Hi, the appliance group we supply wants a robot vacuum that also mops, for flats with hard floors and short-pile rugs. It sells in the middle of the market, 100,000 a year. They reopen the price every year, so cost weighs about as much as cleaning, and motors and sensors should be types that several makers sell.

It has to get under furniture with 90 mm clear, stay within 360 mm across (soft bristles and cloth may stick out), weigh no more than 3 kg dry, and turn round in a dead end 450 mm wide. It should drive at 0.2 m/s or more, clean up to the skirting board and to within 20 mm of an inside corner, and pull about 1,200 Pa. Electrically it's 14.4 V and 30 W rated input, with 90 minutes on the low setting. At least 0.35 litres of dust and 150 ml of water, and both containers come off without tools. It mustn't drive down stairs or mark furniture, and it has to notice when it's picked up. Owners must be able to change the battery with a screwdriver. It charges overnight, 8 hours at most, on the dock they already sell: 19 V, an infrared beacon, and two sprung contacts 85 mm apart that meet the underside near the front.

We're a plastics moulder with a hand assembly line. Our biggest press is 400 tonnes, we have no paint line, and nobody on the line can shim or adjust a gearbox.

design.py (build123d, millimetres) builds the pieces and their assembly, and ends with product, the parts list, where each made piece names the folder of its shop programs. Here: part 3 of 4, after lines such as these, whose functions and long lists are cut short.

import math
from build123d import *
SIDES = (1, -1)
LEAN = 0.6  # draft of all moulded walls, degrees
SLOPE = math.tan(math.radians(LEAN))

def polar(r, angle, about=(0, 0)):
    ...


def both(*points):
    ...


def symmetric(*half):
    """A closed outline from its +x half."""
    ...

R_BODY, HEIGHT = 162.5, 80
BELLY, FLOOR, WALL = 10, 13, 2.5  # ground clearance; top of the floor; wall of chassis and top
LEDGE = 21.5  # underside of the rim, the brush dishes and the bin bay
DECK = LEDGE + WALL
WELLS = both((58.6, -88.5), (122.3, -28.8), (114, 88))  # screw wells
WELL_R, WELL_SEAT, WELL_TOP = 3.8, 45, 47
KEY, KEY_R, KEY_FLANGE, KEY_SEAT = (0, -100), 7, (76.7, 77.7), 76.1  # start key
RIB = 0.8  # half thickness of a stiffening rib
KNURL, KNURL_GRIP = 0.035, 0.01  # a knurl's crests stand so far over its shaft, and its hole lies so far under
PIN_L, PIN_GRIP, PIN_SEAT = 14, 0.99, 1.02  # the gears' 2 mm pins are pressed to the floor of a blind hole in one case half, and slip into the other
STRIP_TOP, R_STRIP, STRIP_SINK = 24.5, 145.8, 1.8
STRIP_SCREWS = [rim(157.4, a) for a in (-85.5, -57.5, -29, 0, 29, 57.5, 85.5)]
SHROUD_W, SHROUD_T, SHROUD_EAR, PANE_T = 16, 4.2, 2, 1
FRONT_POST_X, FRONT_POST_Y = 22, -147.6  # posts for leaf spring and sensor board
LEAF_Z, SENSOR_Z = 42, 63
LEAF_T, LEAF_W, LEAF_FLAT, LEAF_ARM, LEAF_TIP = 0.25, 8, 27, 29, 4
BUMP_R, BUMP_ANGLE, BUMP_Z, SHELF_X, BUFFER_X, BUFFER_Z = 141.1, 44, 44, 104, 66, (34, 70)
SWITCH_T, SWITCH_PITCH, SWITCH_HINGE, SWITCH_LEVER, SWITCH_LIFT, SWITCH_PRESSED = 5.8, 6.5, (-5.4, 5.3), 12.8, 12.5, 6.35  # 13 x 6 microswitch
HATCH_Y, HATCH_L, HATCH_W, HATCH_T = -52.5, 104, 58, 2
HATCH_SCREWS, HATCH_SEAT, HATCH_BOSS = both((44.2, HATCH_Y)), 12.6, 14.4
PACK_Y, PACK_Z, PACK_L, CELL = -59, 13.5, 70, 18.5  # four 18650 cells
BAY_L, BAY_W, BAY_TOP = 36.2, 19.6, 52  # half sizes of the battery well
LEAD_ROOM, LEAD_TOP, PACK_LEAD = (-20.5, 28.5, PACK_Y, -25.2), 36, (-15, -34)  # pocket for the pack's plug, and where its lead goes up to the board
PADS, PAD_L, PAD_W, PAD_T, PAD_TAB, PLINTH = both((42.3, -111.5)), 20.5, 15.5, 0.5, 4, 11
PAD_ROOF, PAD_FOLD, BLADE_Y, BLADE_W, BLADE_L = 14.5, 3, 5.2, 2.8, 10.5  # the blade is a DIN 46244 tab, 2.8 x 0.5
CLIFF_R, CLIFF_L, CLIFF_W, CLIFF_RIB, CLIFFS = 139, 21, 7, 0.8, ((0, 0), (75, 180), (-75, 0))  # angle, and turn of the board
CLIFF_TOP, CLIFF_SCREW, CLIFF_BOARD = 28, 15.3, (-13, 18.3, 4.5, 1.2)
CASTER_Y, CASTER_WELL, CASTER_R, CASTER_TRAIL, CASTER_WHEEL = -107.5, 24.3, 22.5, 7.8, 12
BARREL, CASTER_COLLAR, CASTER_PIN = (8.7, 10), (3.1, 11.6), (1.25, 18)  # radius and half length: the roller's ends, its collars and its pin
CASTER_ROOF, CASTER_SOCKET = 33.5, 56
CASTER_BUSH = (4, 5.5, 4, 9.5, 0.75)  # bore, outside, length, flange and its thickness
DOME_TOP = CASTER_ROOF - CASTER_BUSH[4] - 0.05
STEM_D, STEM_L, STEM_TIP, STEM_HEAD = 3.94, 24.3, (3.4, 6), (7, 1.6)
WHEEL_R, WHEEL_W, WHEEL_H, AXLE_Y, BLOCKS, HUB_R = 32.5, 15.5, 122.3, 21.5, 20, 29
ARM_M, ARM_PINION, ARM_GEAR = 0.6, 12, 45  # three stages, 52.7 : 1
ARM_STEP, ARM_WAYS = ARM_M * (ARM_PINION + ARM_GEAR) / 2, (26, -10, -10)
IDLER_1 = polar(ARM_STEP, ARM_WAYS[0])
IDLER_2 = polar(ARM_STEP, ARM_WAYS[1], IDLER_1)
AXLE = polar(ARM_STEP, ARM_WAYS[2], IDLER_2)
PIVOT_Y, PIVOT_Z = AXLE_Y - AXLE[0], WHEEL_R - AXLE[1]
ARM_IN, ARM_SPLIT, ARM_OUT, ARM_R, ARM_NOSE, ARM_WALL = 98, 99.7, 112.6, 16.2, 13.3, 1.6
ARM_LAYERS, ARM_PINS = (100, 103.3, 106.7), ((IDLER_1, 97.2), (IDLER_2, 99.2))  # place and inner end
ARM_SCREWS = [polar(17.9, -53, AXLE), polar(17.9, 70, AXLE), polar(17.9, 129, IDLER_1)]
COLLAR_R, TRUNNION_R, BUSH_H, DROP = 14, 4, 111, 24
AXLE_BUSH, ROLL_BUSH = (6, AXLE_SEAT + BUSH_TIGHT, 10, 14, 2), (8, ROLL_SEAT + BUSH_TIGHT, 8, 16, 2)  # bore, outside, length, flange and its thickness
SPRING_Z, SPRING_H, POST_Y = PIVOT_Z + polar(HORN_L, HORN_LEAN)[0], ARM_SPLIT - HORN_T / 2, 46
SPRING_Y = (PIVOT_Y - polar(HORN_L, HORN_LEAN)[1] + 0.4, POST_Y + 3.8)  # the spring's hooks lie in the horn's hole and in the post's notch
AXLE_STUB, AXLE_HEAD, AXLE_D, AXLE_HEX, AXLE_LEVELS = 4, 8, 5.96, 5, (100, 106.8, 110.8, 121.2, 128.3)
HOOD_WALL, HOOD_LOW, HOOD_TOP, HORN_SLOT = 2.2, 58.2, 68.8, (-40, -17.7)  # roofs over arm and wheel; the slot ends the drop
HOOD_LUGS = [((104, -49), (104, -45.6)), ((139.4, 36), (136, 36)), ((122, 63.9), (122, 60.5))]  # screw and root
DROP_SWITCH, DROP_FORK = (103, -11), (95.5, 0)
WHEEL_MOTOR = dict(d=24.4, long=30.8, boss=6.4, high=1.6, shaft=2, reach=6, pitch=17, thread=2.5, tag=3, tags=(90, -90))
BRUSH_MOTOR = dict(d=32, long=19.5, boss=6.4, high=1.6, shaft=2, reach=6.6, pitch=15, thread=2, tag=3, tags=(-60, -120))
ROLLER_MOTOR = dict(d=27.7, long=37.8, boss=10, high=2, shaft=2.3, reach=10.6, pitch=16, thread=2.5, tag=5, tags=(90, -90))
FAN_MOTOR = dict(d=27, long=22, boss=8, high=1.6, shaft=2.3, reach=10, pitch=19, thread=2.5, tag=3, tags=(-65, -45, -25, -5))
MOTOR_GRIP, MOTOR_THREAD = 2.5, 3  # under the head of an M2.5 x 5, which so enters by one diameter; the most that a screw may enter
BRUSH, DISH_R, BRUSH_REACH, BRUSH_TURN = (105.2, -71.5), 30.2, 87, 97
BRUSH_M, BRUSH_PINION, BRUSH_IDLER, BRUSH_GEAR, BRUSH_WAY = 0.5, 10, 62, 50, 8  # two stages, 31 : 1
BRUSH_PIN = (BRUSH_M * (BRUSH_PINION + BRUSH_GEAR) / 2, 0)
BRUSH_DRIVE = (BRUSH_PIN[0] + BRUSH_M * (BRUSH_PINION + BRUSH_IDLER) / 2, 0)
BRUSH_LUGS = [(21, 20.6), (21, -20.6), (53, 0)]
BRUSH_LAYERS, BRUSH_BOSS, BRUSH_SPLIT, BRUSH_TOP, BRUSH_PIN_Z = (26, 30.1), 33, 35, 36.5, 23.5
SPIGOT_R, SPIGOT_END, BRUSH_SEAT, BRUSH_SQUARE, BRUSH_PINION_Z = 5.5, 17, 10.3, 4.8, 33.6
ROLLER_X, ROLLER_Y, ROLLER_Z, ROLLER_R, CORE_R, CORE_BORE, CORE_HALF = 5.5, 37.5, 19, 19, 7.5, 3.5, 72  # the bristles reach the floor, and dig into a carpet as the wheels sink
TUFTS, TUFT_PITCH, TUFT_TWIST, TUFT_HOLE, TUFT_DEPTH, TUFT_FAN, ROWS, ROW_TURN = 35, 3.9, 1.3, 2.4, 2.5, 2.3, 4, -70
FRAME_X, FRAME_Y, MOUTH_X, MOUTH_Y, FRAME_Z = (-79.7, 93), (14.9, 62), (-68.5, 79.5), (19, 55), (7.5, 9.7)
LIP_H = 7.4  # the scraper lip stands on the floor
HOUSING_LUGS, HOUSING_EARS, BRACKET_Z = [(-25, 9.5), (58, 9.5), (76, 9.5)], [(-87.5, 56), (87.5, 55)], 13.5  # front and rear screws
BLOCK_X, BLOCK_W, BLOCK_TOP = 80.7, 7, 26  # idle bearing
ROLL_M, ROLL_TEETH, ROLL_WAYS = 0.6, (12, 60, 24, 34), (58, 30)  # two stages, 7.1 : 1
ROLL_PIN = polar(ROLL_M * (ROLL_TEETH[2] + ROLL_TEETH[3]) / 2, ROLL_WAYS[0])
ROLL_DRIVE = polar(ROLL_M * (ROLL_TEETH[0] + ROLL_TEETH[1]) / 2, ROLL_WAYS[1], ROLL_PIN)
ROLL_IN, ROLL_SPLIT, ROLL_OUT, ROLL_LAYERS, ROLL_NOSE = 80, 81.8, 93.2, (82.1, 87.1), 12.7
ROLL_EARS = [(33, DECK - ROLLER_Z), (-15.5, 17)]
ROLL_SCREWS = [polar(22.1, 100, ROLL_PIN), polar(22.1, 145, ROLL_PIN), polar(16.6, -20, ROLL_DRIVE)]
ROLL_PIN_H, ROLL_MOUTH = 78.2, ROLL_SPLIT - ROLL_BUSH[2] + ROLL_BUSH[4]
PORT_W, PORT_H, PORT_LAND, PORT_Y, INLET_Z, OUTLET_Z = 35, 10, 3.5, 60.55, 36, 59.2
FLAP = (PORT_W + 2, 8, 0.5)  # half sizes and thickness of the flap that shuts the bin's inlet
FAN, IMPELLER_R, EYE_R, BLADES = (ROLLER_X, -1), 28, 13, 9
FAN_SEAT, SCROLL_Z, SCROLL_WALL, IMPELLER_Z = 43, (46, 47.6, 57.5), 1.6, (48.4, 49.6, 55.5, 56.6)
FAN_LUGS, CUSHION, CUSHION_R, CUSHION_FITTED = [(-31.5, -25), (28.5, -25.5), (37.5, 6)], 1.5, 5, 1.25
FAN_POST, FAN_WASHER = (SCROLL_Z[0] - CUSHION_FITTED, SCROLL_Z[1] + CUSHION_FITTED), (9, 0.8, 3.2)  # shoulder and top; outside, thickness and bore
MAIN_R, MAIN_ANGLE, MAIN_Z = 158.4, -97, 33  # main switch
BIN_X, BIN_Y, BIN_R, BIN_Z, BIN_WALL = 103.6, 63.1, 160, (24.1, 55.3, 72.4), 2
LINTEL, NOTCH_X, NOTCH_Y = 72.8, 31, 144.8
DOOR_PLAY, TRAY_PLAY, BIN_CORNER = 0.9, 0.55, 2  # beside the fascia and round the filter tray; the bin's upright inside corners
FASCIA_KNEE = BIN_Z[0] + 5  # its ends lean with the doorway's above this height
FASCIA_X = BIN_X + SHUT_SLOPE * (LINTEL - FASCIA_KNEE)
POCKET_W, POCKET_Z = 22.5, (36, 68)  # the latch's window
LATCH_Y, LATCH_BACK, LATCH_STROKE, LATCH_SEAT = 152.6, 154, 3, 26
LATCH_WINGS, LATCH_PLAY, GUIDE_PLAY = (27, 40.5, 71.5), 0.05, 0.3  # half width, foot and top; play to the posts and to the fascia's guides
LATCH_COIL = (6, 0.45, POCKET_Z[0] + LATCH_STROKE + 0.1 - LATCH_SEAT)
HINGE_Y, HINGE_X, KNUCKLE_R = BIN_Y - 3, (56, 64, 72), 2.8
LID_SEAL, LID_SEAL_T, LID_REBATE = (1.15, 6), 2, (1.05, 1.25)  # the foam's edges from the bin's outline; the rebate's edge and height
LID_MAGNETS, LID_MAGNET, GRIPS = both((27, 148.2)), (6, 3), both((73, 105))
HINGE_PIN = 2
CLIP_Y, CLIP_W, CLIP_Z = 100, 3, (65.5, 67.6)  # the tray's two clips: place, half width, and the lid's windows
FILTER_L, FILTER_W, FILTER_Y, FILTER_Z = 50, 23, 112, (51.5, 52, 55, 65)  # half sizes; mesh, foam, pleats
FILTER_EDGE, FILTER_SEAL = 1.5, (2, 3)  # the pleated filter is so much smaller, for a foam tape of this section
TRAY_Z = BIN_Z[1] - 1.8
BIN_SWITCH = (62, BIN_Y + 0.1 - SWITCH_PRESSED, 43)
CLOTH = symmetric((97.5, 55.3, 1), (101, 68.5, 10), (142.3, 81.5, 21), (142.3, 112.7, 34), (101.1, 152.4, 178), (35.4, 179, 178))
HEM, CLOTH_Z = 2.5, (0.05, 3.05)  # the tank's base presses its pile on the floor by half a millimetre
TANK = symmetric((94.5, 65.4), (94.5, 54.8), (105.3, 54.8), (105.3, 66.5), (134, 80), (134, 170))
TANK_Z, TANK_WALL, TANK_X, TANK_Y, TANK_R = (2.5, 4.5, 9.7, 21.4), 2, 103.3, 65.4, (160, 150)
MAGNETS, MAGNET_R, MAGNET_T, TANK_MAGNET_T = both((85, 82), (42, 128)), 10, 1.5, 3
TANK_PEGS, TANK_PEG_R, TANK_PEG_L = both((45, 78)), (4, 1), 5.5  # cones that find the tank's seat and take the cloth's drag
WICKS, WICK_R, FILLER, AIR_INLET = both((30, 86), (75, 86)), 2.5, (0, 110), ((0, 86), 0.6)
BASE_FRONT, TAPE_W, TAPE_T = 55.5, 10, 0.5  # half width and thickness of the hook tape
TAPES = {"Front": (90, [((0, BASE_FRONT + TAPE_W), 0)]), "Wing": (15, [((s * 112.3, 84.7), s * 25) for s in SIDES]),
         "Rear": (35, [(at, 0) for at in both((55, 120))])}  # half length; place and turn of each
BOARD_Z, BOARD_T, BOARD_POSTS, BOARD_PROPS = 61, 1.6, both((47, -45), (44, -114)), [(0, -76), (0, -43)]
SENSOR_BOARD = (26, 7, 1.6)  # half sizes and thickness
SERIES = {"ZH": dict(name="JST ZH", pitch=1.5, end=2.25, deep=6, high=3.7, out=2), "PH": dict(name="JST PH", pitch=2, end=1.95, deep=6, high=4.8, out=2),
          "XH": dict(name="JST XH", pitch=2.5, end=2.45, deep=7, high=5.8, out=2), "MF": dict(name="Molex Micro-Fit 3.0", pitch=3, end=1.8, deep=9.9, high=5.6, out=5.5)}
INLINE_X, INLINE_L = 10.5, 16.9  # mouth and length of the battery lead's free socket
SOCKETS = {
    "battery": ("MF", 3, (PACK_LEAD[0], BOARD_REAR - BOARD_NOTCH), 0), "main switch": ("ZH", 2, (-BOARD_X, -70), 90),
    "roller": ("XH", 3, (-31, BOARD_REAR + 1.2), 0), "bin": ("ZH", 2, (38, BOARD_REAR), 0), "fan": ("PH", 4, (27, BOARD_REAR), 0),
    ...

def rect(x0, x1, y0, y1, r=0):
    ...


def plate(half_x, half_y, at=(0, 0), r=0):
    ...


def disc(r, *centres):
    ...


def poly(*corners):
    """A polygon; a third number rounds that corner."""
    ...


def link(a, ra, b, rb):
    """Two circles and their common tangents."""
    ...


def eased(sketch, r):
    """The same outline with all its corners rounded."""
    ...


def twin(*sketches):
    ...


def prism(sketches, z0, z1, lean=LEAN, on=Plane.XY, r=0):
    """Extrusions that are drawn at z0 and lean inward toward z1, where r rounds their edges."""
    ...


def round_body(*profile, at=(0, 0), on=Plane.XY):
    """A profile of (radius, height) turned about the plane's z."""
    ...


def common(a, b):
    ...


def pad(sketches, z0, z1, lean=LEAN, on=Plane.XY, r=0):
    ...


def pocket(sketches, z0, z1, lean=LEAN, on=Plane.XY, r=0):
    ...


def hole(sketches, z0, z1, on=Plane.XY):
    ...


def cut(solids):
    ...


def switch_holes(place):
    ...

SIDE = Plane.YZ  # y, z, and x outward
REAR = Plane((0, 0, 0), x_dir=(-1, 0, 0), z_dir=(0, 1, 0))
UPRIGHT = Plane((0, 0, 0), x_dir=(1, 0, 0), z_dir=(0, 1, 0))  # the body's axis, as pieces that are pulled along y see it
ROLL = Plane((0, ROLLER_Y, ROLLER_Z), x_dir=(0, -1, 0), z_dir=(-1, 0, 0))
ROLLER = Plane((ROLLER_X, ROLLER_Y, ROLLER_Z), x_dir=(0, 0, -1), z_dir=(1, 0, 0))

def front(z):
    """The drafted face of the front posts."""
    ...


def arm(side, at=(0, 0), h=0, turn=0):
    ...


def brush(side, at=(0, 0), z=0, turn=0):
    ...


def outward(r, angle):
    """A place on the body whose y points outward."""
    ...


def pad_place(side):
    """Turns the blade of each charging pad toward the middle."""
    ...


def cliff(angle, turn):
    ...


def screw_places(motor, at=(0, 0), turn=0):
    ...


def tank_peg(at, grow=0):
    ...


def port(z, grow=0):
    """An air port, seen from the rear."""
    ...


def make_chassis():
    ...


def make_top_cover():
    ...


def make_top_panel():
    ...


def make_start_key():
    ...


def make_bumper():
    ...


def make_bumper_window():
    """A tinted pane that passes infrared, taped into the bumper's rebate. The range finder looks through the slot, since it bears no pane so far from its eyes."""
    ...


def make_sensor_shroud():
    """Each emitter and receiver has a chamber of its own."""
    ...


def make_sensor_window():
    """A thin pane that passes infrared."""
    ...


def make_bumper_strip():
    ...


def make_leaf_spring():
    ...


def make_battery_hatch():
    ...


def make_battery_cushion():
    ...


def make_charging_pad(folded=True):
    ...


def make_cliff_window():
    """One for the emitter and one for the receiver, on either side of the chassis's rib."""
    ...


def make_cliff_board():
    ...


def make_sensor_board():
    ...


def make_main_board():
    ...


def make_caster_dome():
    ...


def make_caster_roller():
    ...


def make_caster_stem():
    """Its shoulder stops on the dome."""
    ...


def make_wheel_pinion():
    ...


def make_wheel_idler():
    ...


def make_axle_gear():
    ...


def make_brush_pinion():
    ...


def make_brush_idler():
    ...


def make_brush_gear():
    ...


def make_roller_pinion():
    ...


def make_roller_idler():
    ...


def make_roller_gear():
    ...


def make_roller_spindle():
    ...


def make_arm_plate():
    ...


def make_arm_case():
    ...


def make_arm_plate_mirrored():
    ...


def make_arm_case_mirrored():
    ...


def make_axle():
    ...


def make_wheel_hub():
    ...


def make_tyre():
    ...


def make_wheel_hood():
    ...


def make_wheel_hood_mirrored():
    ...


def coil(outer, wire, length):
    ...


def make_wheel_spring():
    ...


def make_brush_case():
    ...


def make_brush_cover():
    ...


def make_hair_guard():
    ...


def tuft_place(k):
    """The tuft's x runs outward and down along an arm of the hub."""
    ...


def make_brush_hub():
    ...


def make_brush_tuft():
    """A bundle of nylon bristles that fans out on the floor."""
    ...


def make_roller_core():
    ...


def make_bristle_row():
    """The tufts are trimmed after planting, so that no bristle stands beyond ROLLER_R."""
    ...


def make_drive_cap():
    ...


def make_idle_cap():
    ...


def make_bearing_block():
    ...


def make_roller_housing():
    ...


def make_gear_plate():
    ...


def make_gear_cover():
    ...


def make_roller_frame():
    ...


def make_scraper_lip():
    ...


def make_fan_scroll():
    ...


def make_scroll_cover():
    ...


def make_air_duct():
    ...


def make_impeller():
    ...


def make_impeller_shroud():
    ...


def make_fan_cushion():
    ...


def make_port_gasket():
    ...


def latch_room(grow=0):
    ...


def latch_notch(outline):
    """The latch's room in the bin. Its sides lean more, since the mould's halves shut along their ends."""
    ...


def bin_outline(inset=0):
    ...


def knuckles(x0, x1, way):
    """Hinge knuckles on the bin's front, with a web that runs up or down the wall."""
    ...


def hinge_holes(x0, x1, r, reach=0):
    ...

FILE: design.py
def magnet_post(z0, z1):
    """A cored post in each front corner of the latch's room, with a magnet's seat at z0."""
    (x, y), (d, high), way = LID_MAGNETS[0], LID_MAGNET, math.copysign(1, z1 - z0)
    pocket(twin(rect(x - 2, x + 3, y - 3, y + 2.3, 0.5)), z1, z0 + way * (high + 1.7))
    hole(disc(d / 2 + 0.05, *LID_MAGNETS), z0, z0 + way * (high + 0.05))


def post_outline(draft=0):
    """The latch's wings slide on the posts' rear faces."""
    return twin(rect(LID_MAGNETS[0][0] - 4, NOTCH_X + 1, NOTCH_Y - 1, LATCH_Y - LATCH_PLAY - draft))


def make_bin():
    bottom, top, _ = BIN_Z
    with BuildPart() as tub:
        pad(disc(BIN_R) & rect(-BIN_X, BIN_X, BIN_Y, 170), top, bottom)
        cut(latch_notch(latch_room() - post_outline(0.2)))
        magnet_post(top, bottom)
        pocket(eased(bin_outline(BIN_WALL), BIN_CORNER), top, bottom + BIN_WALL, r=BIN_WALL / 2)
        ribs = twin(plate(2, 0.8, (BIN_X - 3.2, 75)), plate(2, 0.8, (BIN_X - 3.2, 110)), plate(0.8, 2, (60, BIN_Y + 3.2)), plate(0.8, 2, (20, NOTCH_Y - 3.2)))
        pad(ribs, bottom + BIN_WALL, TRAY_Z)
        pad(disc(2.2, (0, LATCH_Y)), LATCH_SEAT, LATCH_SEAT + 2.5, 0)
        add(knuckles(HINGE_X[0], HINGE_X[1] - 0.15, -1))
        cut(hinge_holes(HINGE_X[0], HINGE_X[1], HINGE_PIN / 2 + 0.1))
        hole(port(INLET_Z), BIN_Y - 1, BIN_Y + 3, REAR)
    return tub.part


def make_inlet_flap():
    """Glued along its top edge."""
    with BuildPart() as flap:
        pad(plate(*FLAP[:2], r=1), 0, FLAP[2], 0)
    return flap.part


def clip_windows(reach=0):
    return [s for side in SIDES for s in prism(rect(CLIP_Y - CLIP_W - 0.15, CLIP_Y + CLIP_W + 0.15, *CLIP_Z), side * (BIN_X - 2.6), side * (BIN_X + reach), 0, SIDE)]


def make_bin_lid():
    _, bottom, top = BIN_Z
    with BuildPart() as lid:
        pad(bin_outline() & disc(BIN_R - 0.3), bottom, top)
        pocket(eased(bin_outline(BIN_WALL) & disc(BIN_R - 2.1), BIN_CORNER), bottom, top - BIN_WALL, r=BIN_WALL / 2)
        pad([plate(0.7, 4, p) for p in both((FILTER_L - 2.4, FILTER_Y - 15), (FILTER_L - 2.4, FILTER_Y + 15))], top - BIN_WALL, FILTER_Z[3])
        pad(post_outline(), bottom, top)
        magnet_post(bottom, top)
        pad([plate(13, 11, p, 5) for p in GRIPS], top - BIN_WALL, top - 11, r=3)  # finger wells
        pocket([plate(11, 9, p, 3) for p in GRIPS], top, top - 9, r=1)
        add(knuckles(HINGE_X[1] + 0.15, HINGE_X[2], 1))
        hole(seal_outline(LID_REBATE[0]), bottom, bottom + LID_REBATE[1])
        cut(hinge_holes(HINGE_X[1], HINGE_X[2], HINGE_PIN / 2 - KNURL_GRIP) + clip_windows())
        hole(port(OUTLET_Z), BIN_Y - 1, BIN_Y + 3, REAR)
    return lid.part


def seal_outline(inset):
    return bin_outline(inset) & disc(BIN_R - 0.3 - inset)


def make_lid_seal():
    """Soft foam, as the port gaskets. It lies across the gap between tray and bin, and the lid squeezes it on the bin's rim."""
    with BuildPart() as seal:
        pad(seal_outline(LID_SEAL[0]) - seal_outline(LID_SEAL[1]), 0, LID_SEAL_T, 0)
    return seal.part


def make_filter_tray():
    """It clips into the lid and opens with it, so that the filters stay shut in while the bin is tipped."""
    centre, grid, (low, high), wall = (0, FILTER_Y), FILTER_Z[0], CLIP_Z, BIN_X - BIN_WALL - 0.15
    clip = poly((wall - 5.6, BIN_Z[1]), (wall - 4, BIN_Z[1]), (wall - 4.1, low), (wall, low), (wall + 0.65, low + 0.6), (wall + 0.64, low + 1), (wall - 0.3, high + 0.6), (wall - 5.45, high + 0.6))
    with BuildPart() as tray:
        pad(eased(bin_outline(BIN_WALL + TRAY_PLAY), BIN_CORNER), TRAY_Z, BIN_Z[1], 0)
        pad(plate(FILTER_L + 1.8, FILTER_W + 1.8, centre, 2), TRAY_Z, grid - 1.5)
        pad(plate(FILTER_L + 1.8, FILTER_W + 1.8, centre, 2), TRAY_Z, FILTER_Z[3] - 3)
        pocket(plate(FILTER_L + 0.05, FILTER_W + 0.05, centre), FILTER_Z[3] - 3, grid)
        hole(plate(11, FILTER_W + 3, centre), FILTER_Z[2] + 4, FILTER_Z[3])  # notches for a finger and a thumb
        add([s for side in twin(clip) for s in common(prism(side, -CLIP_Y - 5, 5 - CLIP_Y, 0, Plane.XZ), prism(plate(BIN_X + 2, CLIP_W + 0.1, (0, CLIP_Y)), BIN_Z[1], 70))])
        with BuildSketch(mode=Mode.PRIVATE) as windows:
            with Locations(centre), GridLocations(19.4, 21.5, 5, 2):
                RectangleRounded(17.4, 19.5, 1.5)
        hole(windows.sketch, grid - 1.5, grid)
    return tray.part


def filter_sheet(layer):
    with BuildPart() as sheet:
        pad(plate(FILTER_L - 0.25, FILTER_W - 0.25, r=1), 0, FILTER_Z[layer + 1] - FILTER_Z[layer], 0)
    return sheet.part


def make_filter_mesh():
    return filter_sheet(0)


def make_filter_foam():
    return filter_sheet(1)


def fascia_shell(inner, outer):
    return round_body((inner, BIN_Z[0]), (outer, BIN_Z[0]), (outer, BIN_Z[2]), (inner, BIN_Z[2]), on=UPRIGHT)


def make_bin_fascia():
    with BuildPart() as fascia:
        add(common(fascia_shell(BIN_R, R_BODY - 0.4), prism(poly(*symmetric((FASCIA_X, 0), (FASCIA_X, FASCIA_KNEE), (BIN_X, LINTEL))), 100, 170, 0)))
        pad(twin(rect(POCKET_W + 0.1, POCKET_W + 1.9, POCKET_Z[0], LATCH_WINGS[2])), BIN_R - 1.2, LATCH_BACK + GUIDE_PLAY)  # guides
        hole(rect(-POCKET_W, POCKET_W, *POCKET_Z, 1.5), 150, 170)
    return fascia.part


def make_bin_latch():
    low, high, mouth, back = POCKET_Z[0] + LATCH_STROKE + 0.1, POCKET_Z[1] - 0.1, BIN_R + 1, NOTCH_Y + 0.4
    outline = rect(0.25 - POCKET_W, POCKET_W - 0.25, low, high, 1.5)
    with BuildPart() as latch:
        pad(outline, LATCH_Y, mouth)
        pad(outline, LATCH_Y, back)
        # wings, hook and spring peg
        pad(rect(-LATCH_WINGS[0], *LATCH_WINGS), LATCH_Y, LATCH_BACK, 0)
        pad(twin(rect(POCKET_W + 0.5, LATCH_WINGS[0], LATCH_WINGS[2] - 2, LATCH_WINGS[2])), LATCH_Y, LATCH_Y - 0.15, 0)  # these bear on the lid's posts, close under the hook
        hook = poly((high - 1, back + 0.1), (LINTEL - 0.3, back + 0.1), (LINTEL + 2.2, LATCH_Y), (LINTEL + 2.2, LATCH_BACK), (high - 1, LATCH_BACK))
        add(common(prism(hook, -10, 10, 0, SIDE), prism(rect(-7, 7, 60, 80), LATCH_BACK, back)))
        pocket(twin(rect(1, 5, high + 0.1, 80)), back, LATCH_Y - 0.6)  # the ramp is three ribs
        pad(disc(2.2, (0, LATCH_Y)), -low - 1, 2.5 - low, 0, Plane.XZ)
        pocket(rect(2 - POCKET_W, POCKET_W - 2, low + 1.8, high - 1.8, 1.5), mouth, back + 1.8, r=0.9)
    return latch.part


def make_latch_spring():
    return coil(*LATCH_COIL)


# ---------------------------------------------------------------- mop

def tank_outline(inset=0):
    return offset(poly(*TANK) & disc(TANK_R[0]), -inset, kind=Kind.INTERSECTION, mode=Mode.PRIVATE) if inset else poly(*TANK) & disc(TANK_R[0])


def tank_hump(inset=0):
    return eased(rect(inset - TANK_X, TANK_X - inset, TANK_Y + inset, 170) & disc(TANK_R[1] - inset), 3.6 - inset)


def make_tank_shell():
    _, seam, wing, top = TANK_Z
    wings = eased(tank_outline(TANK_WALL), 1.6)
    with BuildPart() as shell:
        pad([tank_outline()], seam, wing)
        pad(tank_hump(), seam, top, r=1.5 * TANK_WALL)
        deck = shell.faces().filter_by(Plane.XY).filter_by_position(Axis.Z, wing - 0.01, wing + 0.01)[0]
        fillet([e for e in deck.edges() if tank_hump().face().is_inside(Vector(e.center().X, e.center().Y))], TANK_WALL / 2)
        pocket(wings, seam, wing - TANK_WALL, r=TANK_WALL / 2)
        pocket(tank_hump(TANK_WALL), seam, top - TANK_WALL, r=TANK_WALL / 2)
        pad(twin(plate(RIB, 24, (22, 110)), plate(RIB, 20, (62, 102))), top - TANK_WALL, seam)  # baffles
        pad(disc(MAGNET_R + 1.5, *MAGNETS), top - TANK_WALL, top - TANK_MAGNET_T - 1.4, 0)
        hole(disc(MAGNET_R + 0.05, *MAGNETS), top - TANK_MAGNET_T, top)
        add([s for at in TANK_PEGS for s in common(tank_peg(at, 1.8), prism(plate(10, 10, at), seam, top, 0))])
        cut([tank_peg(at, 0.2) for at in TANK_PEGS])
        nail = (FILLER[0], FILLER[1] + 12)  # room to lift the plug's rim
        pad(link(FILLER, 11.6, nail, 7.6), top - TANK_WALL, top - 4, 0)
        hole(link(FILLER, 10, nail, 6), top - 2, top)
        hole(disc(6, FILLER), top - 4, top)
    return shell.part


def make_tank_base():
    bottom, seam, _, _ = TANK_Z
    lip = tank_outline(TANK_WALL + 0.1) - tank_outline(TANK_WALL + 1.1)
    with BuildPart() as base:
        pad([tank_outline(), rect(-92, 92, BASE_FRONT, 70, 1)], bottom, seam, 0)
        pad(lip, seam, seam + 1.2, 0)
        pad(disc(WICK_R + 1.4, *WICKS), seam, seam + 1.4, 0)
        hole(disc(WICK_R - 0.3, *WICKS), bottom, seam + 1.4)
        # The only way in for air lies on the cloth: wet, it seals and the wicks stop; as it dries, air enters and they feed again
        hole(disc(AIR_INLET[1], AIR_INLET[0]), bottom, seam)
        hole([Location(*place) * plate(half + 0.3, TAPE_W + 0.3) for half, places in TAPES.values() for place in places], bottom, bottom + TAPE_T)
    return base.part


def make_wick():
    with BuildPart() as wick:
        pad(disc(WICK_R), 0, 4, 0)
    return wick.part


def make_tank_plug():
    """It shuts the tank airtight."""
    with BuildPart() as plug:
        add(round_body((0, 1.8), (9.6, 1.8, 0.5), (9.6, 0), (6.35, 0), (6.3, -2.4), (5.5, -3.5), (4.3, -3.5), (4.2, 0), (0, 0)))
    return plug.part


def make_mop_cloth():
    with BuildPart() as cloth:
        pad(poly(*CLOTH), *CLOTH_Z, 0)
    return cloth.part


# ---------------------------------------------------------------- bought parts

def make_cloth_edging():
    outer = offset(poly(*CLOTH), 0.3)
    inner = offset(poly(*((x, y, max(r, HEM + 1)) for x, y, r in CLOTH)), -HEM)
    with BuildPart() as edging:
        pad(outer - inner, 0, TANK_Z[0], 0)
        hole(poly(*CLOTH), 0.3, TANK_Z[0] - 0.3)
    return edging.part


def make_hook_tape(half):
    with BuildPart() as tape:
        pad(plate(half, TAPE_W), TANK_Z[0], TANK_Z[0] + TAPE_T, 0)
    return tape.part


def make_pleated_filter():
    high = FILTER_Z[3] - FILTER_Z[2]
    with BuildPart() as hepa:
        pad(plate(FILTER_L - FILTER_EDGE, FILTER_W - FILTER_EDGE), 0, high, 0)
        for face, way, shift in ((0, 1, 0), (high, -1, 2)):
            folds = [poly((x - 1.6, face), (x + 1.6, face), (x, face + way * (high - 1))) for x in range(6 - FILTER_L + shift, FILTER_L - 5, 4)]
            hole(folds, 3 - FILTER_W, FILTER_W - 3, Plane.XZ)
    return hepa.part


def make_filter_seal():
    (thick, wide), x, y = FILTER_SEAL, FILTER_L - FILTER_EDGE, FILTER_W - FILTER_EDGE
    with BuildPart() as tape:
        pad(plate(x + thick, y + thick, r=thick) - plate(x, y), 0.5, 0.5 + wide, 0)
    return tape.part


def make_fan_washer():
    d, thick, inside = FAN_WASHER
    with BuildPart() as washer:
        pad(disc(d / 2) - disc(inside / 2), 0, thick, 0)
    return washer.part


def make_battery_pack():
    with BuildPart() as pack:
        pad(disc(CELL / 2, *((y * CELL / 2, CELL + z * CELL / 2) for y in SIDES for z in SIDES)) + plate(CELL / 2 + 4, CELL / 2 + 4, (0, CELL)), -PACK_L / 2, PACK_L / 2, 0, SIDE)
        pad(plate(PACK_L / 2 - 8, 6), 2 * CELL - 6, 2 * CELL - 1, 0)  # protection board under the sleeve
    return pack.part


def motor_can(motor):
    r, long = motor["d"] / 2, motor["long"]
    with BuildPart() as can:
        add(round_body((0, motor["high"]), (motor["boss"] / 2, motor["high"]), (motor["boss"] / 2, 0), (r, 0, 0.9), (r, 3 - long), (r - 0.5, 3 - long), (r - 0.5, -long), (3.2, -long), (3.2, -long - 1.5), (0, -long - 1.5)))
        pad([plate(1.3, 0.25, polar(r * 0.7, a)) for a in motor["tags"]], -long, -long - motor["tag"], 0)  # terminals
        hole(disc(motor["thread"] / 2, *screw_places(motor)), 0, -MOTOR_THREAD)
        hole(disc(motor["shaft"] / 2 + 0.02), 2, -long - 2)
    return can.part


def knurl(d, z0, z1):
    pad(poly(*(polar(d / 2 + (-0.06 if k % 2 else KNURL), 15 * k) for k in range(24))), z0, z1, 0)


def knurled_pin(d, length, knurled):
    with BuildPart() as pin:
        add(rod(d, length))
        knurl(d, 0.3, knurled)
    return pin.part


def motor_shaft(motor, magnet=False):
    tail = -motor["long"] - 1.4
    with BuildPart() as shaft:
        pad(disc(motor["shaft"] / 2), tail - 6 * magnet, motor["reach"], 0)
        chamfer(shaft.edges().sort_by(Axis.Z)[-1], 0.2)
        knurl(motor["shaft"], motor["reach"] - 3.9, motor["reach"] - 0.3)
        if magnet:
            pad(disc(6), tail - 6, tail - 3.5, 0)
    return shaft.part


def make_wheel_encoder():
    tail = -WHEEL_MOTOR["long"] - 3
    with BuildPart() as encoder:
        pad(disc(11.5) + rect(-7, 7, 0, 16) - disc(2), tail, tail - 1, 0)
        pad([Rot(0, 0, a) * plate(2, 0.8, (0, -7.5)) for a in (-45, 45)], tail - 1, tail - 4, 0)  # Hall sensors
        pad(rect(-6.5, 6.5, 10, 16), tail - 1, tail - 5, 0)  # socket
    return encoder.part


def make_switch_case():
    with BuildPart() as case:
        pad(rect(-6.4, 6.4, -1.5, 5, 0.4), 0, SWITCH_T, 0)
        pad([plate(0.25, 1.75, (x, -3.25)) for x in (-5.08, 0, 5.08)], 2.3, 3.5, 0)  # terminals
        hole(disc(1, *both((SWITCH_PITCH / 2, 0))), 0, SWITCH_T)
        hole(rect(-2.75, -0.25, 2.2, 5), 2.05, 3.75)
        hole(disc(0.65, SWITCH_HINGE), 1.2, 4.6)
    return case.part


def make_switch_lever():
    with BuildPart() as lever:
        pad(Location(SWITCH_HINGE, SWITCH_LIFT) * (disc(0.6) + rect(0, SWITCH_LEVER, -0.15, 0.15)), 1.3, 4.5, 0)
        pad(disc(0.8, (-1.5, SWITCH_T / 2)), -4, -6.05, 0, Plane.XZ)  # plunger
    return lever.part


def make_rocker_housing():
    with BuildPart() as housing:
        pad(plate(7.5, 5.25, r=1), 0, 1.5, 0)
        pad(plate(6.6, 4.1), 0, -10.5, 0)
        pad(twin(poly((6.55, -1.45), (7.3, -2.6), (6.55, -6.8))), -1.9, 1.9, 0, Plane.XZ)  # snap wedges
        pad([plate(0.4, 1.4, (x, 0)) for x in (0, 5)], -10.5, -16.5, 0)
        hole(plate(5.6, 3.4), -4, 1.5)
        hole(disc(0.65, (0, 0.75)), -3.85, 3.85, Plane.XZ)
    return housing.part


def make_rocker():
    with BuildPart() as rocker:
        pad(Location((0, 0.75), 11) * (disc(5.4) & poly((0, 1), (5.5, 2.1), (5.5, -2), (-5.5, -2), (-5.5, 2.1))), -3.25, 3.25, 0, Plane.XZ)
        pad(disc(0.6, (0, 0.75)), -3.8, 3.8, 0, Plane.XZ)
    return rocker.part


def make_tact_body():
    with BuildPart() as body:
        pad(plate(3, 3), 0, 3.5, 0)
        pad([plate(4.5, 0.35, (0, y)) for y in (-2.25, 2.25)], 0, 0.3, 0)
        hole(disc(1.85), 2.2, 3.5)
    return body.part


def socket_sizes(series, ways):
    kind = SERIES[series]
    return kind["pitch"] * (ways - 1) / 2 + kind["end"], kind["deep"], kind["high"]


def plug_nose(series, ways, tight=0):
    """The part of a plug that enters its socket, with the rib that keys it."""
    half, deep, high = socket_sizes(series, ways)
    return prism(rect(0.6 - half - tight, half - 0.6 + tight, 0.6 - tight, high - 0.7 + tight) + rect(-0.6, 0.6, 1, high), 0, deep - 1.2, 0, Plane.XZ)


def lead_socket(series, ways, length=0):
    half, deep, high = socket_sizes(series, ways)
    with BuildPart() as socket:
        pad(rect(-half, half, -(length or deep), 0), 0, high, 0)
        cut(plug_nose(series, ways))
    return socket.part


def lead_plug(series, ways):
    (half, _, high), out = socket_sizes(series, ways), SERIES[series]["out"]
    with BuildPart() as plug:
        add(plug_nose(series, ways, 0.015))
        pad(rect(0.1 - half, half - 0.1, 0, out), 0.3, high - 0.3, 0)
        if series == "MF":  # thumb latch
            pad(rect(-1.7, 1.7, 0.5, 2), high - 0.3, high + 0.3, 0)
            pad(rect(-1.7, 1.7, -4, out), high + 0.3, high + 1.4, 0)
    return plug.part


def make_receptacle():
    """It stands on its blade's end."""
    with BuildPart() as receptacle:
        pad(plate(1.3, 2.3, r=0.6), -6.3, 9, 0)
        hole(plate(PAD_T / 2 - 0.015, BLADE_W / 2 - 0.015), -6.3, 0)
    return receptacle.part


def flanged_bush(inside, outside, length, flange, thick):
    """Its flange begins at z = 0."""
    with BuildPart() as bush:
        add(rod(outside, length, inside))
        pad(disc(flange / 2) - disc(inside / 2), 0, thick, 0)
    return bush.part


def rod(d, length, inside=0):
    """A dowel pin, a magnet or a sleeve."""
    with BuildPart() as part:
        pad(disc(d / 2), 0, length, 0)
        chamfer(part.edges().filter_by(GeomType.CIRCLE), 0.2)
        if inside:
            hole(disc(inside / 2), 0, length)
    return part.part


def screw(d, length, head, high, pointed=True):
    tip = [(0.1 * d, -length), (d / 2, 0.8 * d - length)] if pointed else [(0.38 * d, -length), (d / 2, 0.12 * d - length)]
    with BuildPart() as part:
        add(round_body((0, -length), *tip, (d / 2, 0), (head / 2, 0), (head / 2, 0.5 * high), (0.32 * head, high), (0, high)))
        hole(plate(0.26 * head, 0.06 * head) + plate(0.06 * head, 0.26 * head), 0.35 * high, high)
    return part.part


# ---------------------------------------------------------------- places

FLIP = Rot(180, 0, 0)


def meshed(phase, count, other, way):
    """The turn of a gear of `other` teeth that lies in direction `way` from one of `count` teeth turned by `phase`."""
    return way + 180 + 180 / other - (phase - way) * count / other


def arm_phases():
    """Of the second idler, the first idler and the motor's pinion."""
    phases = [0]
    for way in ARM_WAYS[::-1]:
        phases.append(meshed(phases[-1], ARM_GEAR, ARM_PINION, way + 180))
    return phases[1:]


def brush_phases(side):
    """Of the brush, the idler and the motor's pinion, in the case's frame."""
    hub = -180 - side * (BRUSH_TURN - BRUSH_WAY)
    idler = meshed(hub, BRUSH_GEAR, BRUSH_PINION, 0)
    return hub, idler, meshed(idler, BRUSH_IDLER, BRUSH_PINION, 0)


def roll(at=(0, 0), h=0, turn=0):
    return ROLL.location * Location((*at, h), (0, 0, turn))


def lying_switch(place, z, over):
    """A microswitch on its pegs, turned over if its hinge lies the other way."""
    return place * (Location((0, 0, z + SWITCH_T), (0, 180, 0)) if over else Pos(0, 0, z))


def socket_place(name):
    if name == "pack":  # the free socket stands on edge on the hatch, its latch toward the rear
        half, _, high = socket_sizes("MF", 3)
        return Plane((INLINE_X, PACK_LEAD[1] - high / 2, BELLY + HATCH_T + half), x_dir=(0, 0, 1), z_dir=(0, 1, 0)).location
    _, _, at, turn = SOCKETS[name]
    return Location((*at, BOARD_Z + BOARD_T), (0, 0, turn))


def mouth(name, lane=0):
    """Where a wire leaves its plug; lane counts half pitches from the plug's middle, and is greatest at pin 1 (pin 3 of the battery's)."""
    kind = SERIES[SOCKETS[name][0] if name in SOCKETS else "MF"]
    return Vector(point(socket_place(name), lane * kind["pitch"] / 2, kind["out"], kind["high"] / 2))


def motor_tag(place, motor, k):
    return Vector(point(place, *polar(motor["d"] * 0.35, motor["tags"][k]), -motor["long"] - 3))


def cable(d, colour, *corners, start="frame"):
    """Straight runs between corners, which are rounded to 3.2 diameters."""
    corners = [Vector(c) for c in corners]
    ways = [(b - a).normalized() for a, b in zip(corners, corners[1:])]
    marks = [(corners[0], ways[0])]
    for corner, before, after in zip(corners[1:], ways, ways[1:]):
        back = 3.2 * d * math.tan(math.radians(before.get_angle(after)) / 2)
        marks += [(corner - before * back, before), (corner + after * back, after)]
    marks.append((corners[-1], ways[-1]))
    through = [["frame" if k else start, [round(v, 2) for v in at], [round(v, 3) for v in way]] for k, (at, way) in enumerate(marks)]
    return {"d": d, "finish": f"{colour} plastic", "through": through}


def point(location, *at):
    return [round(v, 3) for v in (location * Pos(*at or (0, 0, 0))).position]


def way_of(location, *along):
    return [round(b - a, 4) for a, b in zip(location.position, (location * Pos(*along)).position)]


def copies(name, *numbers):
    return [f"{name}-{n}" for n in numbers]


def run(name, count, first=1):
    return copies(name, *range(first, first + count))


if __name__ == "__main__":
    big_screw, small_screw, tiny_screw = screw(2.9, 9.5, 5.5, 2.4), screw(2.2, 6.5, 4.2, 1.83), screw(1.9, 9.5, 3.6, 1.58)
    motor_screw, brush_motor_screw, axle_screw = screw(2.5, 5, 5, 2.1, False), screw(2, 4, 4, 1.6, False), screw(3, 6, 5.6, 2.4, False)
    sensor_screw, gear_pin, hinge_pin = screw(2.2, 9.5, 4.2, 1.83), rod(2, PIN_L), knurled_pin(HINGE_PIN, HINGE_X[2] - HINGE_X[0], 6)
    magnet, tank_magnet, caster_bush = rod(2 * MAGNET_R, MAGNET_T), rod(2 * MAGNET_R, TANK_MAGNET_T), flanged_bush(*CASTER_BUSH)
    contact, receptacle, window, cliff_board = make_charging_pad(), make_receptacle(), make_cliff_window(), make_cliff_board()
    wheel_motor, wheel_shaft, encoder = motor_can(WHEEL_MOTOR), motor_shaft(WHEEL_MOTOR, True), make_wheel_encoder()
    wheel_pinion, wheel_idler, axle_gear, axle, axle_bush = make_wheel_pinion(), make_wheel_idler(), make_axle_gear(), make_axle(), flanged_bush(*AXLE_BUSH)
    wheel_hub, tyre, wheel_spring = make_wheel_hub(), make_tyre(), make_wheel_spring()
    brush_case, brush_cover, brush_motor, brush_shaft = make_brush_case(), make_brush_cover(), motor_can(BRUSH_MOTOR), motor_shaft(BRUSH_MOTOR)
    brush_pinion, brush_idler, brush_gear = make_brush_pinion(), make_brush_idler(), make_brush_gear()
    brush_hub, tuft, hair_guard, bristle_row = make_brush_hub(), make_brush_tuft(), make_hair_guard(), make_bristle_row()
    cushion, gasket, wick = make_fan_cushion(), make_port_gasket(), make_wick()
    switch_case, switch_lever, fan_washer, lid_magnet = make_switch_case(), make_switch_lever(), make_fan_washer(), rod(*LID_MAGNET)

    second_turn, first_turn, pinion_turn = arm_phases()
    roll_idler_turn = meshed(0, ROLL_TEETH[3], ROLL_TEETH[2], ROLL_WAYS[0])
    roll_pinion_turn = meshed(roll_idler_turn, ROLL_TEETH[1], ROLL_TEETH[0], ROLL_WAYS[1])
    wheel_motors = [arm(s, h=ARM_IN, turn=ARM_WAYS[0] + 90) for s in SIDES]
    brush_motors = [brush(s, BRUSH_DRIVE, BRUSH_TOP, 90) * FLIP for s in SIDES]
    brush_hubs = [brush(s, turn=brush_phases(s)[0]) for s in SIDES]
    roller_motor = roll(ROLL_DRIVE, ROLL_IN, ROLL_WAYS[1] + 90)
    fan, caster, rear = Location((*FAN, 0)), Location((0, CASTER_Y, 0)), REAR.location
    caster_axle = Location((0, CASTER_Y - CASTER_TRAIL, CASTER_WHEEL), (0, 90, 0))
    seats = [*((outward(BUMP_R, s * BUMP_ANGLE), BUMP_Z, s > 0) for s in SIDES),
             *((Location((s * DROP_SWITCH[0], DROP_SWITCH[1]), 180), HOOD_LOW, s < 0) for s in SIDES), (Pos(*BIN_SWITCH[:2]), BIN_SWITCH[2], False)]
    switches = [lying_switch(*seat) for seat in seats]
    pressed = [0, 0, 0, 0, 8.5]  # the bin holds the last lever down
    levers = [at * Location((*SWITCH_HINGE, 0), (0, 0, -a)) * Pos(*SWITCH_HINGE).inverse() for at, a in zip(switches, pressed)]
    main_switch = outward(MAIN_R, MAIN_ANGLE) * Location((0, 0, MAIN_Z), (-90, 0, 0))
    shroud = front(SENSOR_Z) * Pos(0, 0, SENSOR_BOARD[2])
    blades = [pad_place(s) * Pos(PAD_L / 2 + 1.5 * PAD_T, BLADE_Y, PLINTH + PAD_T + BLADE_L) for s in SIDES]
    flap_z = INLET_Z + FLAP[1] - 1.5
    flap = Location((ROLLER_X, BIN_Y + BIN_WALL + SLOPE * (BIN_Z[1] - flap_z), flap_z), (LEAN - 90, 0, 0))
    board_top = BOARD_Z + BOARD_T
    connectors = {}
    for name, (series, ways, _, _) in SOCKETS.items():
        connectors.setdefault((series, ways), []).append(name)

    def fitted(make, *kind):
        part = make(*kind)
        return [socket_place(name) * part for name in connectors[kind]]

    def stuck(name):
        half, places = TAPES[name]
        tape = make_hook_tape(half)
        return [Location(*place) * tape for place in places]

    assembly = Compound(children=[
        Location() * make_chassis(),  # Chassis-1
        Location() * make_top_cover(),  # Top cover-1
        Location() * make_top_panel(),  # Top panel-1
        *[Location((*p, WELL_SEAT)) * FLIP * big_screw for p in WELLS],  # Cover screw
        Location((*KEY, 0)) * make_start_key(),  # Start key-1
        Location() * make_bumper(),  # Bumper-1
        Rot(0, 0, 180) * rear * make_bumper_window(),  # Bumper window-1
        Location() * make_bumper_strip(),  # Bumper strip-1
        *[Location((*p, LEDGE + STRIP_SINK)) * FLIP * small_screw for p in STRIP_SCREWS],  # Strip screw
        front(LEAF_Z) * make_leaf_spring(),  # Leaf spring-1
        *[front(LEAF_Z) * Pos(s * FRONT_POST_X, 0, LEAF_T) * small_screw for s in SIDES],  # Leaf screw
        front(SENSOR_Z) * make_sensor_board(),  # Sensor board-1
        shroud * make_sensor_shroud(),  # Sensor shroud-1
        shroud * Pos(0, 0, SHROUD_T) * make_sensor_window(),  # Sensor window-1
        *[shroud * Pos(s * FRONT_POST_X, 0, SHROUD_EAR) * sensor_screw for s in SIDES],  # Sensor screw
        Location() * make_battery_hatch(),  # Battery hatch-1
        *[Location((*p, HATCH_SEAT)) * FLIP * big_screw for p in HATCH_SCREWS],  # Hatch screw
        Location((0, PACK_Y, PACK_Z)) * make_battery_pack(),  # Battery pack-1
        Location((0, PACK_Y, BAY_TOP - 2)) * make_battery_cushion(),  # Battery cushion-1
        socket_place("pack") * lead_socket("MF", 3, INLINE_L),  # Battery socket-1
        socket_place("pack") * lead_plug("MF", 3),  # Battery plug-1
        *[pad_place(s) * Pos(0, 0, PLINTH - PAD_T) * contact for s in SIDES],  # Charging pad
        *[at * receptacle for at in blades],  # Receptacle
        *[cliff(*c) * Rot(0, 0, a) * window for c in CLIFFS for a in (0, 180)],  # Cliff window
        *[cliff(*c) * Pos(0, 0, CLIFF_TOP) * cliff_board for c in CLIFFS],  # Cliff board
        *[cliff(*c) * Pos(CLIFF_SCREW, 0, CLIFF_TOP + CLIFF_BOARD[3]) * small_screw for c in CLIFFS],  # Cliff screw
        Location((0, 0, BOARD_Z)) * make_main_board(),  # Main board-1
        *[Location((*p, board_top)) * small_screw for p in BOARD_POSTS],  # Board screw
        Location((*KEY, board_top)) * make_tact_body(),  # Key switch-1
        Location((*KEY, board_top + 2.7)) * rod(3.5, 2.3),  # Key plunger-1
        *[part for part in fitted(lead_socket, "ZH", 2)],  # Socket ZH2
        *[part for part in fitted(lead_plug, "ZH", 2)],  # Plug ZH2
        *[part for part in fitted(lead_socket, "PH", 2)],  # Socket PH2
        *[part for part in fitted(lead_plug, "PH", 2)],  # Plug PH2
        *[part for part in fitted(lead_socket, "PH", 3)],  # Socket PH3
        *[part for part in fitted(lead_plug, "PH", 3)],  # Plug PH3
        *[part for part in fitted(lead_socket, "PH", 4)],  # Socket PH4
        *[part for part in fitted(lead_plug, "PH", 4)],  # Plug PH4
        *[part for part in fitted(lead_socket, "PH", 6)],  # Socket PH6
        *[part for part in fitted(lead_plug, "PH", 6)],  # Plug PH6
        *[part for part in fitted(lead_socket, "PH", 8)],  # Socket PH8
        *[part for part in fitted(lead_plug, "PH", 8)],  # Plug PH8
        *[part for part in fitted(lead_socket, "XH", 2)],  # Socket XH2
        *[part for part in fitted(lead_plug, "XH", 2)],  # Plug XH2
        *[part for part in fitted(lead_socket, "XH", 3)],  # Socket XH3
        *[part for part in fitted(lead_plug, "XH", 3)],  # Plug XH3
        *[part for part in fitted(lead_socket, "MF", 3)],  # Socket MF3
        *[part for part in fitted(lead_plug, "MF", 3)],  # Plug MF3
        *[at * switch_case for at in switches],  # Microswitch
        *[at * switch_lever for at in levers],  # Switch lever
        *[Location((*switch_holes(at)[0], z + SWITCH_T)) * tiny_screw for at, z, _ in seats[:2] + seats[4:]],  # Switch screw

        main_switch * make_rocker_housing(),  # Main switch-1
        main_switch * make_rocker(),  # Rocker-1
        caster * make_caster_dome(),  # Caster dome-1
        caster * Pos(0, 0, DOME_TOP + STEM_L) * make_caster_stem(),  # Caster stem-1
        *[caster * at * caster_bush for at in (Pos(0, 0, CASTER_ROOF - CASTER_BUSH[4]), Pos(0, 0, CASTER_SOCKET + CASTER_BUSH[4]) * FLIP)],  # Caster bush
        caster_axle * make_caster_roller(),  # Caster roller-1
        caster_axle * Pos(0, 0, CASTER_PIN[1]) * FLIP * knurled_pin(2 * CASTER_PIN[0], 2 * CASTER_PIN[1], 3.5),  # Caster pin-1
        arm(1) * make_arm_plate(),  # Left arm plate-1
        arm(-1) * make_arm_plate_mirrored(),  # Right arm plate-1
        arm(1) * make_arm_case(),  # Left arm case-1
        arm(-1) * make_arm_case_mirrored(),  # Right arm case-1
        *[arm(s, p, ARM_IN) * FLIP * small_screw for s in SIDES for p in ARM_SCREWS],  # Arm screw
        *[at * wheel_motor for at in wheel_motors],  # Wheel motor
        *[at * wheel_shaft for at in wheel_motors],  # Wheel motor shaft
        *[arm(s, h=ARM_IN) * Rot(0, 0, 90 - 90 * s) * encoder for s in SIDES],  # Wheel encoder
        *[at * Pos(*p, MOTOR_GRIP) * motor_screw for at in wheel_motors for p in screw_places(WHEEL_MOTOR)],  # Wheel motor screw
        *[arm(s, h=ARM_LAYERS[0], turn=pinion_turn) * wheel_pinion for s in SIDES],  # Wheel pinion
        *[arm(s, *pin) * gear_pin for s in SIDES for pin in ARM_PINS],  # Arm pin
        *[arm(s, p, h, turn) * wheel_idler for s in SIDES for p, h, turn in zip((IDLER_1, IDLER_2), ARM_LAYERS, (first_turn, second_turn))],  # Wheel idler
        *[arm(s, AXLE, ARM_LAYERS[2]) * axle_gear for s in SIDES],  # Axle gear
        *[arm(s, AXLE) * axle for s in SIDES],  # Axle
        *[arm(s, AXLE, BUSH_H + AXLE_BUSH[2]) * FLIP * axle_bush for s in SIDES],  # Axle bush
        *[arm(s, AXLE, WHEEL_H) * wheel_hub for s in SIDES],  # Wheel hub
        *[arm(s, AXLE, WHEEL_H) * tyre for s in SIDES],  # Tyre
        *[arm(s, AXLE, WHEEL_H + WHEEL_W / 2) * axle_screw for s in SIDES],  # Axle screw
        *[Location((s * SPRING_H, SPRING_Y[0], SPRING_Z), (-90, 0, 0)) * wheel_spring for s in SIDES],  # Wheel spring
        Location() * make_wheel_hood(),  # Left wheel hood-1
        Location() * make_wheel_hood_mirrored(),  # Right wheel hood-1
        *[Location((s * x, y, PIVOT_Z + 2)) * big_screw for s in SIDES for (x, y), _ in HOOD_LUGS],  # Hood screw
        *[brush(s) * brush_case for s in SIDES],  # Brush case
        *[brush(s) * brush_cover for s in SIDES],  # Brush cover
        *[brush(s, p, BRUSH_TOP) * big_screw for s in SIDES for p in BRUSH_LUGS],  # Brush case screw
        *[at * brush_motor for at in brush_motors],  # Brush motor
        *[at * brush_shaft for at in brush_motors],  # Brush motor shaft
        *[at * Pos(*p, BRUSH_TOP - BRUSH_SPLIT) * brush_motor_screw for at in brush_motors for p in screw_places(BRUSH_MOTOR)],  # Brush motor screw
        *[brush(s, BRUSH_DRIVE, BRUSH_PINION_Z, brush_phases(s)[2]) * FLIP * brush_pinion for s in SIDES],  # Brush pinion
        *[brush(s, BRUSH_PIN, BRUSH_PIN_Z) * gear_pin for s in SIDES],  # Brush pin
        *[brush(s, BRUSH_PIN, BRUSH_LAYERS[1] + 2.5, brush_phases(s)[1]) * FLIP * brush_idler for s in SIDES],  # Brush idler
        *[at * brush_gear for at in brush_hubs],  # Brush gear
        *[brush(s, z=LEDGE - 2) * hair_guard for s in SIDES],  # Hair guard
        *[at * brush_hub for at in brush_hubs],  # Brush hub
        *[at * tuft_place(k) * tuft for at in brush_hubs for k in range(3)],  # Brush tuft
        *[at * Pos(0, 0, BRUSH_SEAT) * FLIP * small_screw for at in brush_hubs],  # Brush screw
        Location() * make_roller_housing(),  # Roller housing-1
        *[Location((*p, DECK + 2)) * big_screw for p in HOUSING_LUGS + HOUSING_EARS],  # Housing screw
        roll() * make_gear_plate(),  # Gear plate-1
        roll() * make_gear_cover(),  # Gear cover-1
        *[roll(p, ROLL_IN) * FLIP * small_screw for p in ROLL_SCREWS],  # Gear cover screw
        *[roll(p, ROLL_SPLIT) * small_screw for p in ROLL_EARS],  # Gear plate screw
        roller_motor * motor_can(ROLLER_MOTOR),  # Roller motor-1
        roller_motor * motor_shaft(ROLLER_MOTOR),  # Roller motor shaft-1
        *[roller_motor * Pos(*p, MOTOR_GRIP) * motor_screw for p in screw_places(ROLLER_MOTOR)],  # Roller motor screw
        roll(ROLL_DRIVE, ROLL_LAYERS[1] - 0.1, roll_pinion_turn) * make_roller_pinion(),  # Roller pinion-1
        roll(ROLL_PIN, ROLL_PIN_H) * gear_pin,  # Roller gear pin-1
        roll(ROLL_PIN, ROLL_LAYERS[1] + 3, roll_idler_turn) * FLIP * make_roller_idler(),  # Roller idler-1
        roll() * make_roller_gear(),  # Roller gear-1
        roll() * make_roller_spindle(),  # Roller spindle-1
        roll(h=ROLL_SPLIT - ROLL_BUSH[2]) * flanged_bush(*ROLL_BUSH),  # Roller bush-1
        ROLLER.location * Rot(0, 0, ROW_TURN) * make_roller_core(),  # Roller core-1
        *[ROLLER.location * Rot(0, 0, ROW_TURN + 360 * k / ROWS) * bristle_row for k in range(ROWS)],  # Bristle row
        ROLLER.location * Pos(0, 0, -CORE_HALF) * FLIP * make_drive_cap(),  # Drive cap-1
        ROLLER.location * Pos(0, 0, CORE_HALF) * make_idle_cap(),  # Idle cap-1
        ROLLER.location * Pos(0, 0, CORE_HALF - 6) * knurled_pin(3, 18, 7),  # Roller pin-1
        ROLLER.location * Pos(0, 0, BLOCK_X - ROLLER_X) * make_bearing_block(),  # Bearing block-1
        Location() * make_roller_frame(),  # Roller frame-1
        Location((ROLLER_X, MOUTH_Y[1], LIP_H / 2), (90, 0, 0)) * make_scraper_lip(),  # Scraper lip-1
        fan * make_fan_scroll(),  # Fan scroll-1
        fan * make_scroll_cover(),  # Scroll cover-1
        fan * make_air_duct(),  # Air duct-1
        fan * Pos(0, 0, FAN_SEAT) * motor_can(FAN_MOTOR),  # Fan motor-1
        fan * Pos(0, 0, FAN_SEAT) * motor_shaft(FAN_MOTOR),  # Fan motor shaft-1
        *[fan * Pos(*p, FAN_SEAT + MOTOR_GRIP) * motor_screw for p in screw_places(FAN_MOTOR)],  # Fan motor screw
        fan * make_impeller(),  # Impeller-1
        fan * make_impeller_shroud(),  # Impeller shroud-1
        *[fan * Pos(*p, z) * cushion for z in (FAN_POST[0], FAN_POST[1] - CUSHION) for p in FAN_LUGS],  # Fan cushion
        *[fan * Pos(*p, FAN_POST[1]) * fan_washer for p in FAN_LUGS],  # Fan washer
        *[fan * Pos(*p, FAN_POST[1] + FAN_WASHER[1]) * big_screw for p in FAN_LUGS],  # Fan screw
        *[rear * Pos(0, z, PORT_Y - 0.3) * gasket for z in (INLET_Z, OUTLET_Z)],  # Port gasket
        Location() * make_bin(),  # Bin-1
        Location() * make_bin_lid(),  # Bin lid-1
        *[Location((s * HINGE_X[2], HINGE_Y, BIN_Z[1]), (0, -s * 90, 0)) * hinge_pin for s in SIDES],  # Hinge pin
        flap * make_inlet_flap(),  # Inlet flap-1
        Location() * make_filter_tray(),  # Filter tray-1
        Location((0, FILTER_Y, FILTER_Z[0])) * make_filter_mesh(),  # Filter mesh-1
        Location((0, FILTER_Y, FILTER_Z[1])) * make_filter_foam(),  # Filter foam-1
        Location((0, FILTER_Y, FILTER_Z[2])) * make_pleated_filter(),  # Pleated filter-1
        Location((0, FILTER_Y, FILTER_Z[2])) * make_filter_seal(),  # Filter seal-1
        Location((0, 0, BIN_Z[1] - 0.1)) * make_lid_seal(),  # Lid seal-1
        *[Location((*p, z)) * lid_magnet for z in (BIN_Z[1] - LID_MAGNET[1] - 0.05, BIN_Z[1] + 0.05) for p in LID_MAGNETS],  # Lid magnet
        rear * make_bin_fascia(),  # Bin fascia-1
        rear * make_bin_latch(),  # Bin latch-1
        Location((0, LATCH_Y, LATCH_SEAT)) * make_latch_spring(),  # Latch spring-1
        Location() * make_tank_shell(),  # Tank shell-1
        Location() * make_tank_base(),  # Tank base-1
        Location((*FILLER, TANK_Z[3] - 2)) * make_tank_plug(),  # Tank plug-1
        *[Location((*p, TANK_Z[0])) * wick for p in WICKS],  # Wick
        *[Location((*p, LEDGE)) * magnet for p in MAGNETS],  # Magnet
        *[Location((*p, TANK_Z[3] - TANK_MAGNET_T)) * tank_magnet for p in MAGNETS],  # Tank magnet
        *[part for part in stuck("Front")],  # Front tape
        *[part for part in stuck("Wing")],  # Wing tape
        *[part for part in stuck("Rear")],  # Rear tape
        Location() * make_mop_cloth(),  # Mop cloth-1
        Location() * make_cloth_edging(),  # Cloth edging-1
    ])

    BLACK, GLOSS, GREY, WHITE, BLUE = "#232323 plastic", "#0c0c0c plastic", "#c4c2cc plastic", "#ecebe6 plastic", "#35597d clear plastic"
    ACETAL, NYLON = "acetal (POM)", "PA6-GF30"
    UP, DOWN, AHEAD, BEHIND = [0, 0, 1], [0, 0, -1], [0, -1, 0], [0, 1, 0]
    made = {
        "Chassis": ("ABS", BLACK), "Top cover": ("ABS", BLACK), "Top panel": ("PC", "#2c2c2e plastic"), "Start key": ("ABS", BLACK),
        "Bumper": ("ABS", BLACK), "Bumper strip": ("ABS", BLACK), "Bumper window": ("PC", GLOSS),
        "Sensor shroud": ("ABS", BLACK), "Sensor window": ("PC", GLOSS), "Battery hatch": ("ABS", BLACK),
        "Leaf spring": ("stainless spring steel 301", "stainless steel"), "Battery cushion": ("foam", "black foam"),
        "Charging pad": ("brass C260", "nickel"), "Cliff window": ("PC", "#747471 clear plastic"),
        "Main board": ("FR4", "green"), "Cliff board": ("FR4", "black"), "Sensor board": ("FR4", "black"),
        "Caster dome": ("ABS", BLACK), "Caster roller": (ACETAL, GLOSS), "Caster stem": ("cold-heading steel C10C", "zinc steel"),
        "Left arm plate": (NYLON, BLACK), "Right arm plate": (NYLON, BLACK), "Left arm case": (NYLON, BLACK), "Right arm case": (NYLON, BLACK),
        "Wheel pinion": ("PA6", WHITE), "Wheel idler": (ACETAL, WHITE), "Axle gear": (NYLON, WHITE), "Axle": ("cold-heading steel C10C", "zinc steel"),
        "Wheel hub": ("ABS", BLACK), "Tyre": ("TPE", "black rubber"), "Wheel spring": ("stainless steel 304", "stainless steel"),
        "Left wheel hood": ("ABS", BLACK), "Right wheel hood": ("ABS", BLACK),
        "Brush case": (ACETAL, BLACK), "Brush cover": ("ABS", BLACK), "Brush pinion": ("PA6", WHITE), "Brush idler": (ACETAL, WHITE),
        "Brush gear": ("PA6", WHITE), "Hair guard": ("felt", "black felt"), "Brush hub": ("PP", GREY),
        "Roller housing": ("ABS", BLACK), "Gear plate": ("ABS", BLACK), "Gear cover": ("ABS", BLACK), "Roller pinion": ("PA6", WHITE),
        "Roller idler": (ACETAL, WHITE), "Roller gear": ("PA6", WHITE), "Roller spindle": ("cold-heading steel C10C", "zinc steel"),
        "Roller core": ("ABS", "#c8c8c8 plastic"), "Drive cap": ("ABS", GREY),
        "Idle cap": ("ABS", GREY), "Bearing block": (ACETAL, GREY), "Roller frame": ("ABS", GREY), "Scraper lip": ("rubber NR", "black rubber"),
        "Fan scroll": ("ABS", BLACK), "Scroll cover": ("ABS", "#8d8d88 plastic"), "Air duct": ("ABS", "#8d8d88 plastic"),
        "Impeller": (NYLON, "#55555c plastic"), "Impeller shroud": (NYLON, "#55555c plastic"), "Fan cushion": ("silicone", "black rubber"),
        "Port gasket": ("foam", "black foam"), "Lid seal": ("foam", "black foam"), "Bin": ("PC", "#55585c clear plastic"), "Bin lid": ("PC", "#55585c clear plastic"),
        "Inlet flap": ("rubber NR", "black rubber"), "Filter tray": ("ABS", "#8d8d88 plastic"), "Filter mesh": ("fabric", "white fabric"), "Filter foam": ("foam", "black foam"),
        "Bin fascia": ("PC", BLACK), "Bin latch": ("ABS", GLOSS), "Latch spring": ("stainless steel 304", "stainless steel"),
        "Tank shell": ("ABS", BLUE), "Tank base": ("ABS", BLUE), "Tank plug": ("silicone", "grey rubber"), "Wick": ("felt", "white felt"),
        "Mop cloth": ("fabric", "#9fc6e8 fabric"),
    }
    pieces = {name: {"folder": name.lower().replace(" ", "_"), "material": material, "finish": finish} for name, (material, finish) in made.items()}
    pieces["Leaf spring"]["flexible"] = pieces["Charging pad"]["set"] = True
    pieces["Axle"]["threads"] = [{"male": False, "d": 3, "pitch": 0.5, "from": [0, 0, AXLE_LEVELS[4]], "to": [0, 0, AXLE_LEVELS[4] - 5.5]}]

    def buy(name, what, material=None, finish=None, grams=None, **more):
        pieces[name] = {"bought": what, **{k: v for k, v in dict(material=material, finish=finish, grams=grams).items() if v}, **more}

    for names, what in ((("Cover", "Hatch", "Hood", "Brush case", "Housing", "Fan"), "TAPPING 2.9x9.5"),
                        (("Strip", "Leaf", "Board", "Cliff", "Arm", "Brush", "Gear cover", "Gear plate"), "TAPPING 2.2x6.5"), (("Sensor",), "TAPPING 2.2x9.5"),
                        (("Wheel motor", "Roller motor", "Fan motor"), "ISO7045 M2.5x5"), (("Brush motor",), "ISO7045 M2x4"), (("Axle",), "ISO7045 M3x6"),
                        (("Switch",), "TAPPING 1.9x9.5")):  # the metric screws come with a dry epoxy locking patch; liquid thread lock would crack the ABS
        for name in names:
            buy(f"{name} screw", what, finish="blackened steel" if name in ("Cover", "Hatch", "Strip", "Brush") else "zinc steel")
    for name in ("Arm pin", "Brush pin", "Roller gear pin"):
        buy(name, f"ISO2338 2x{PIN_L}")
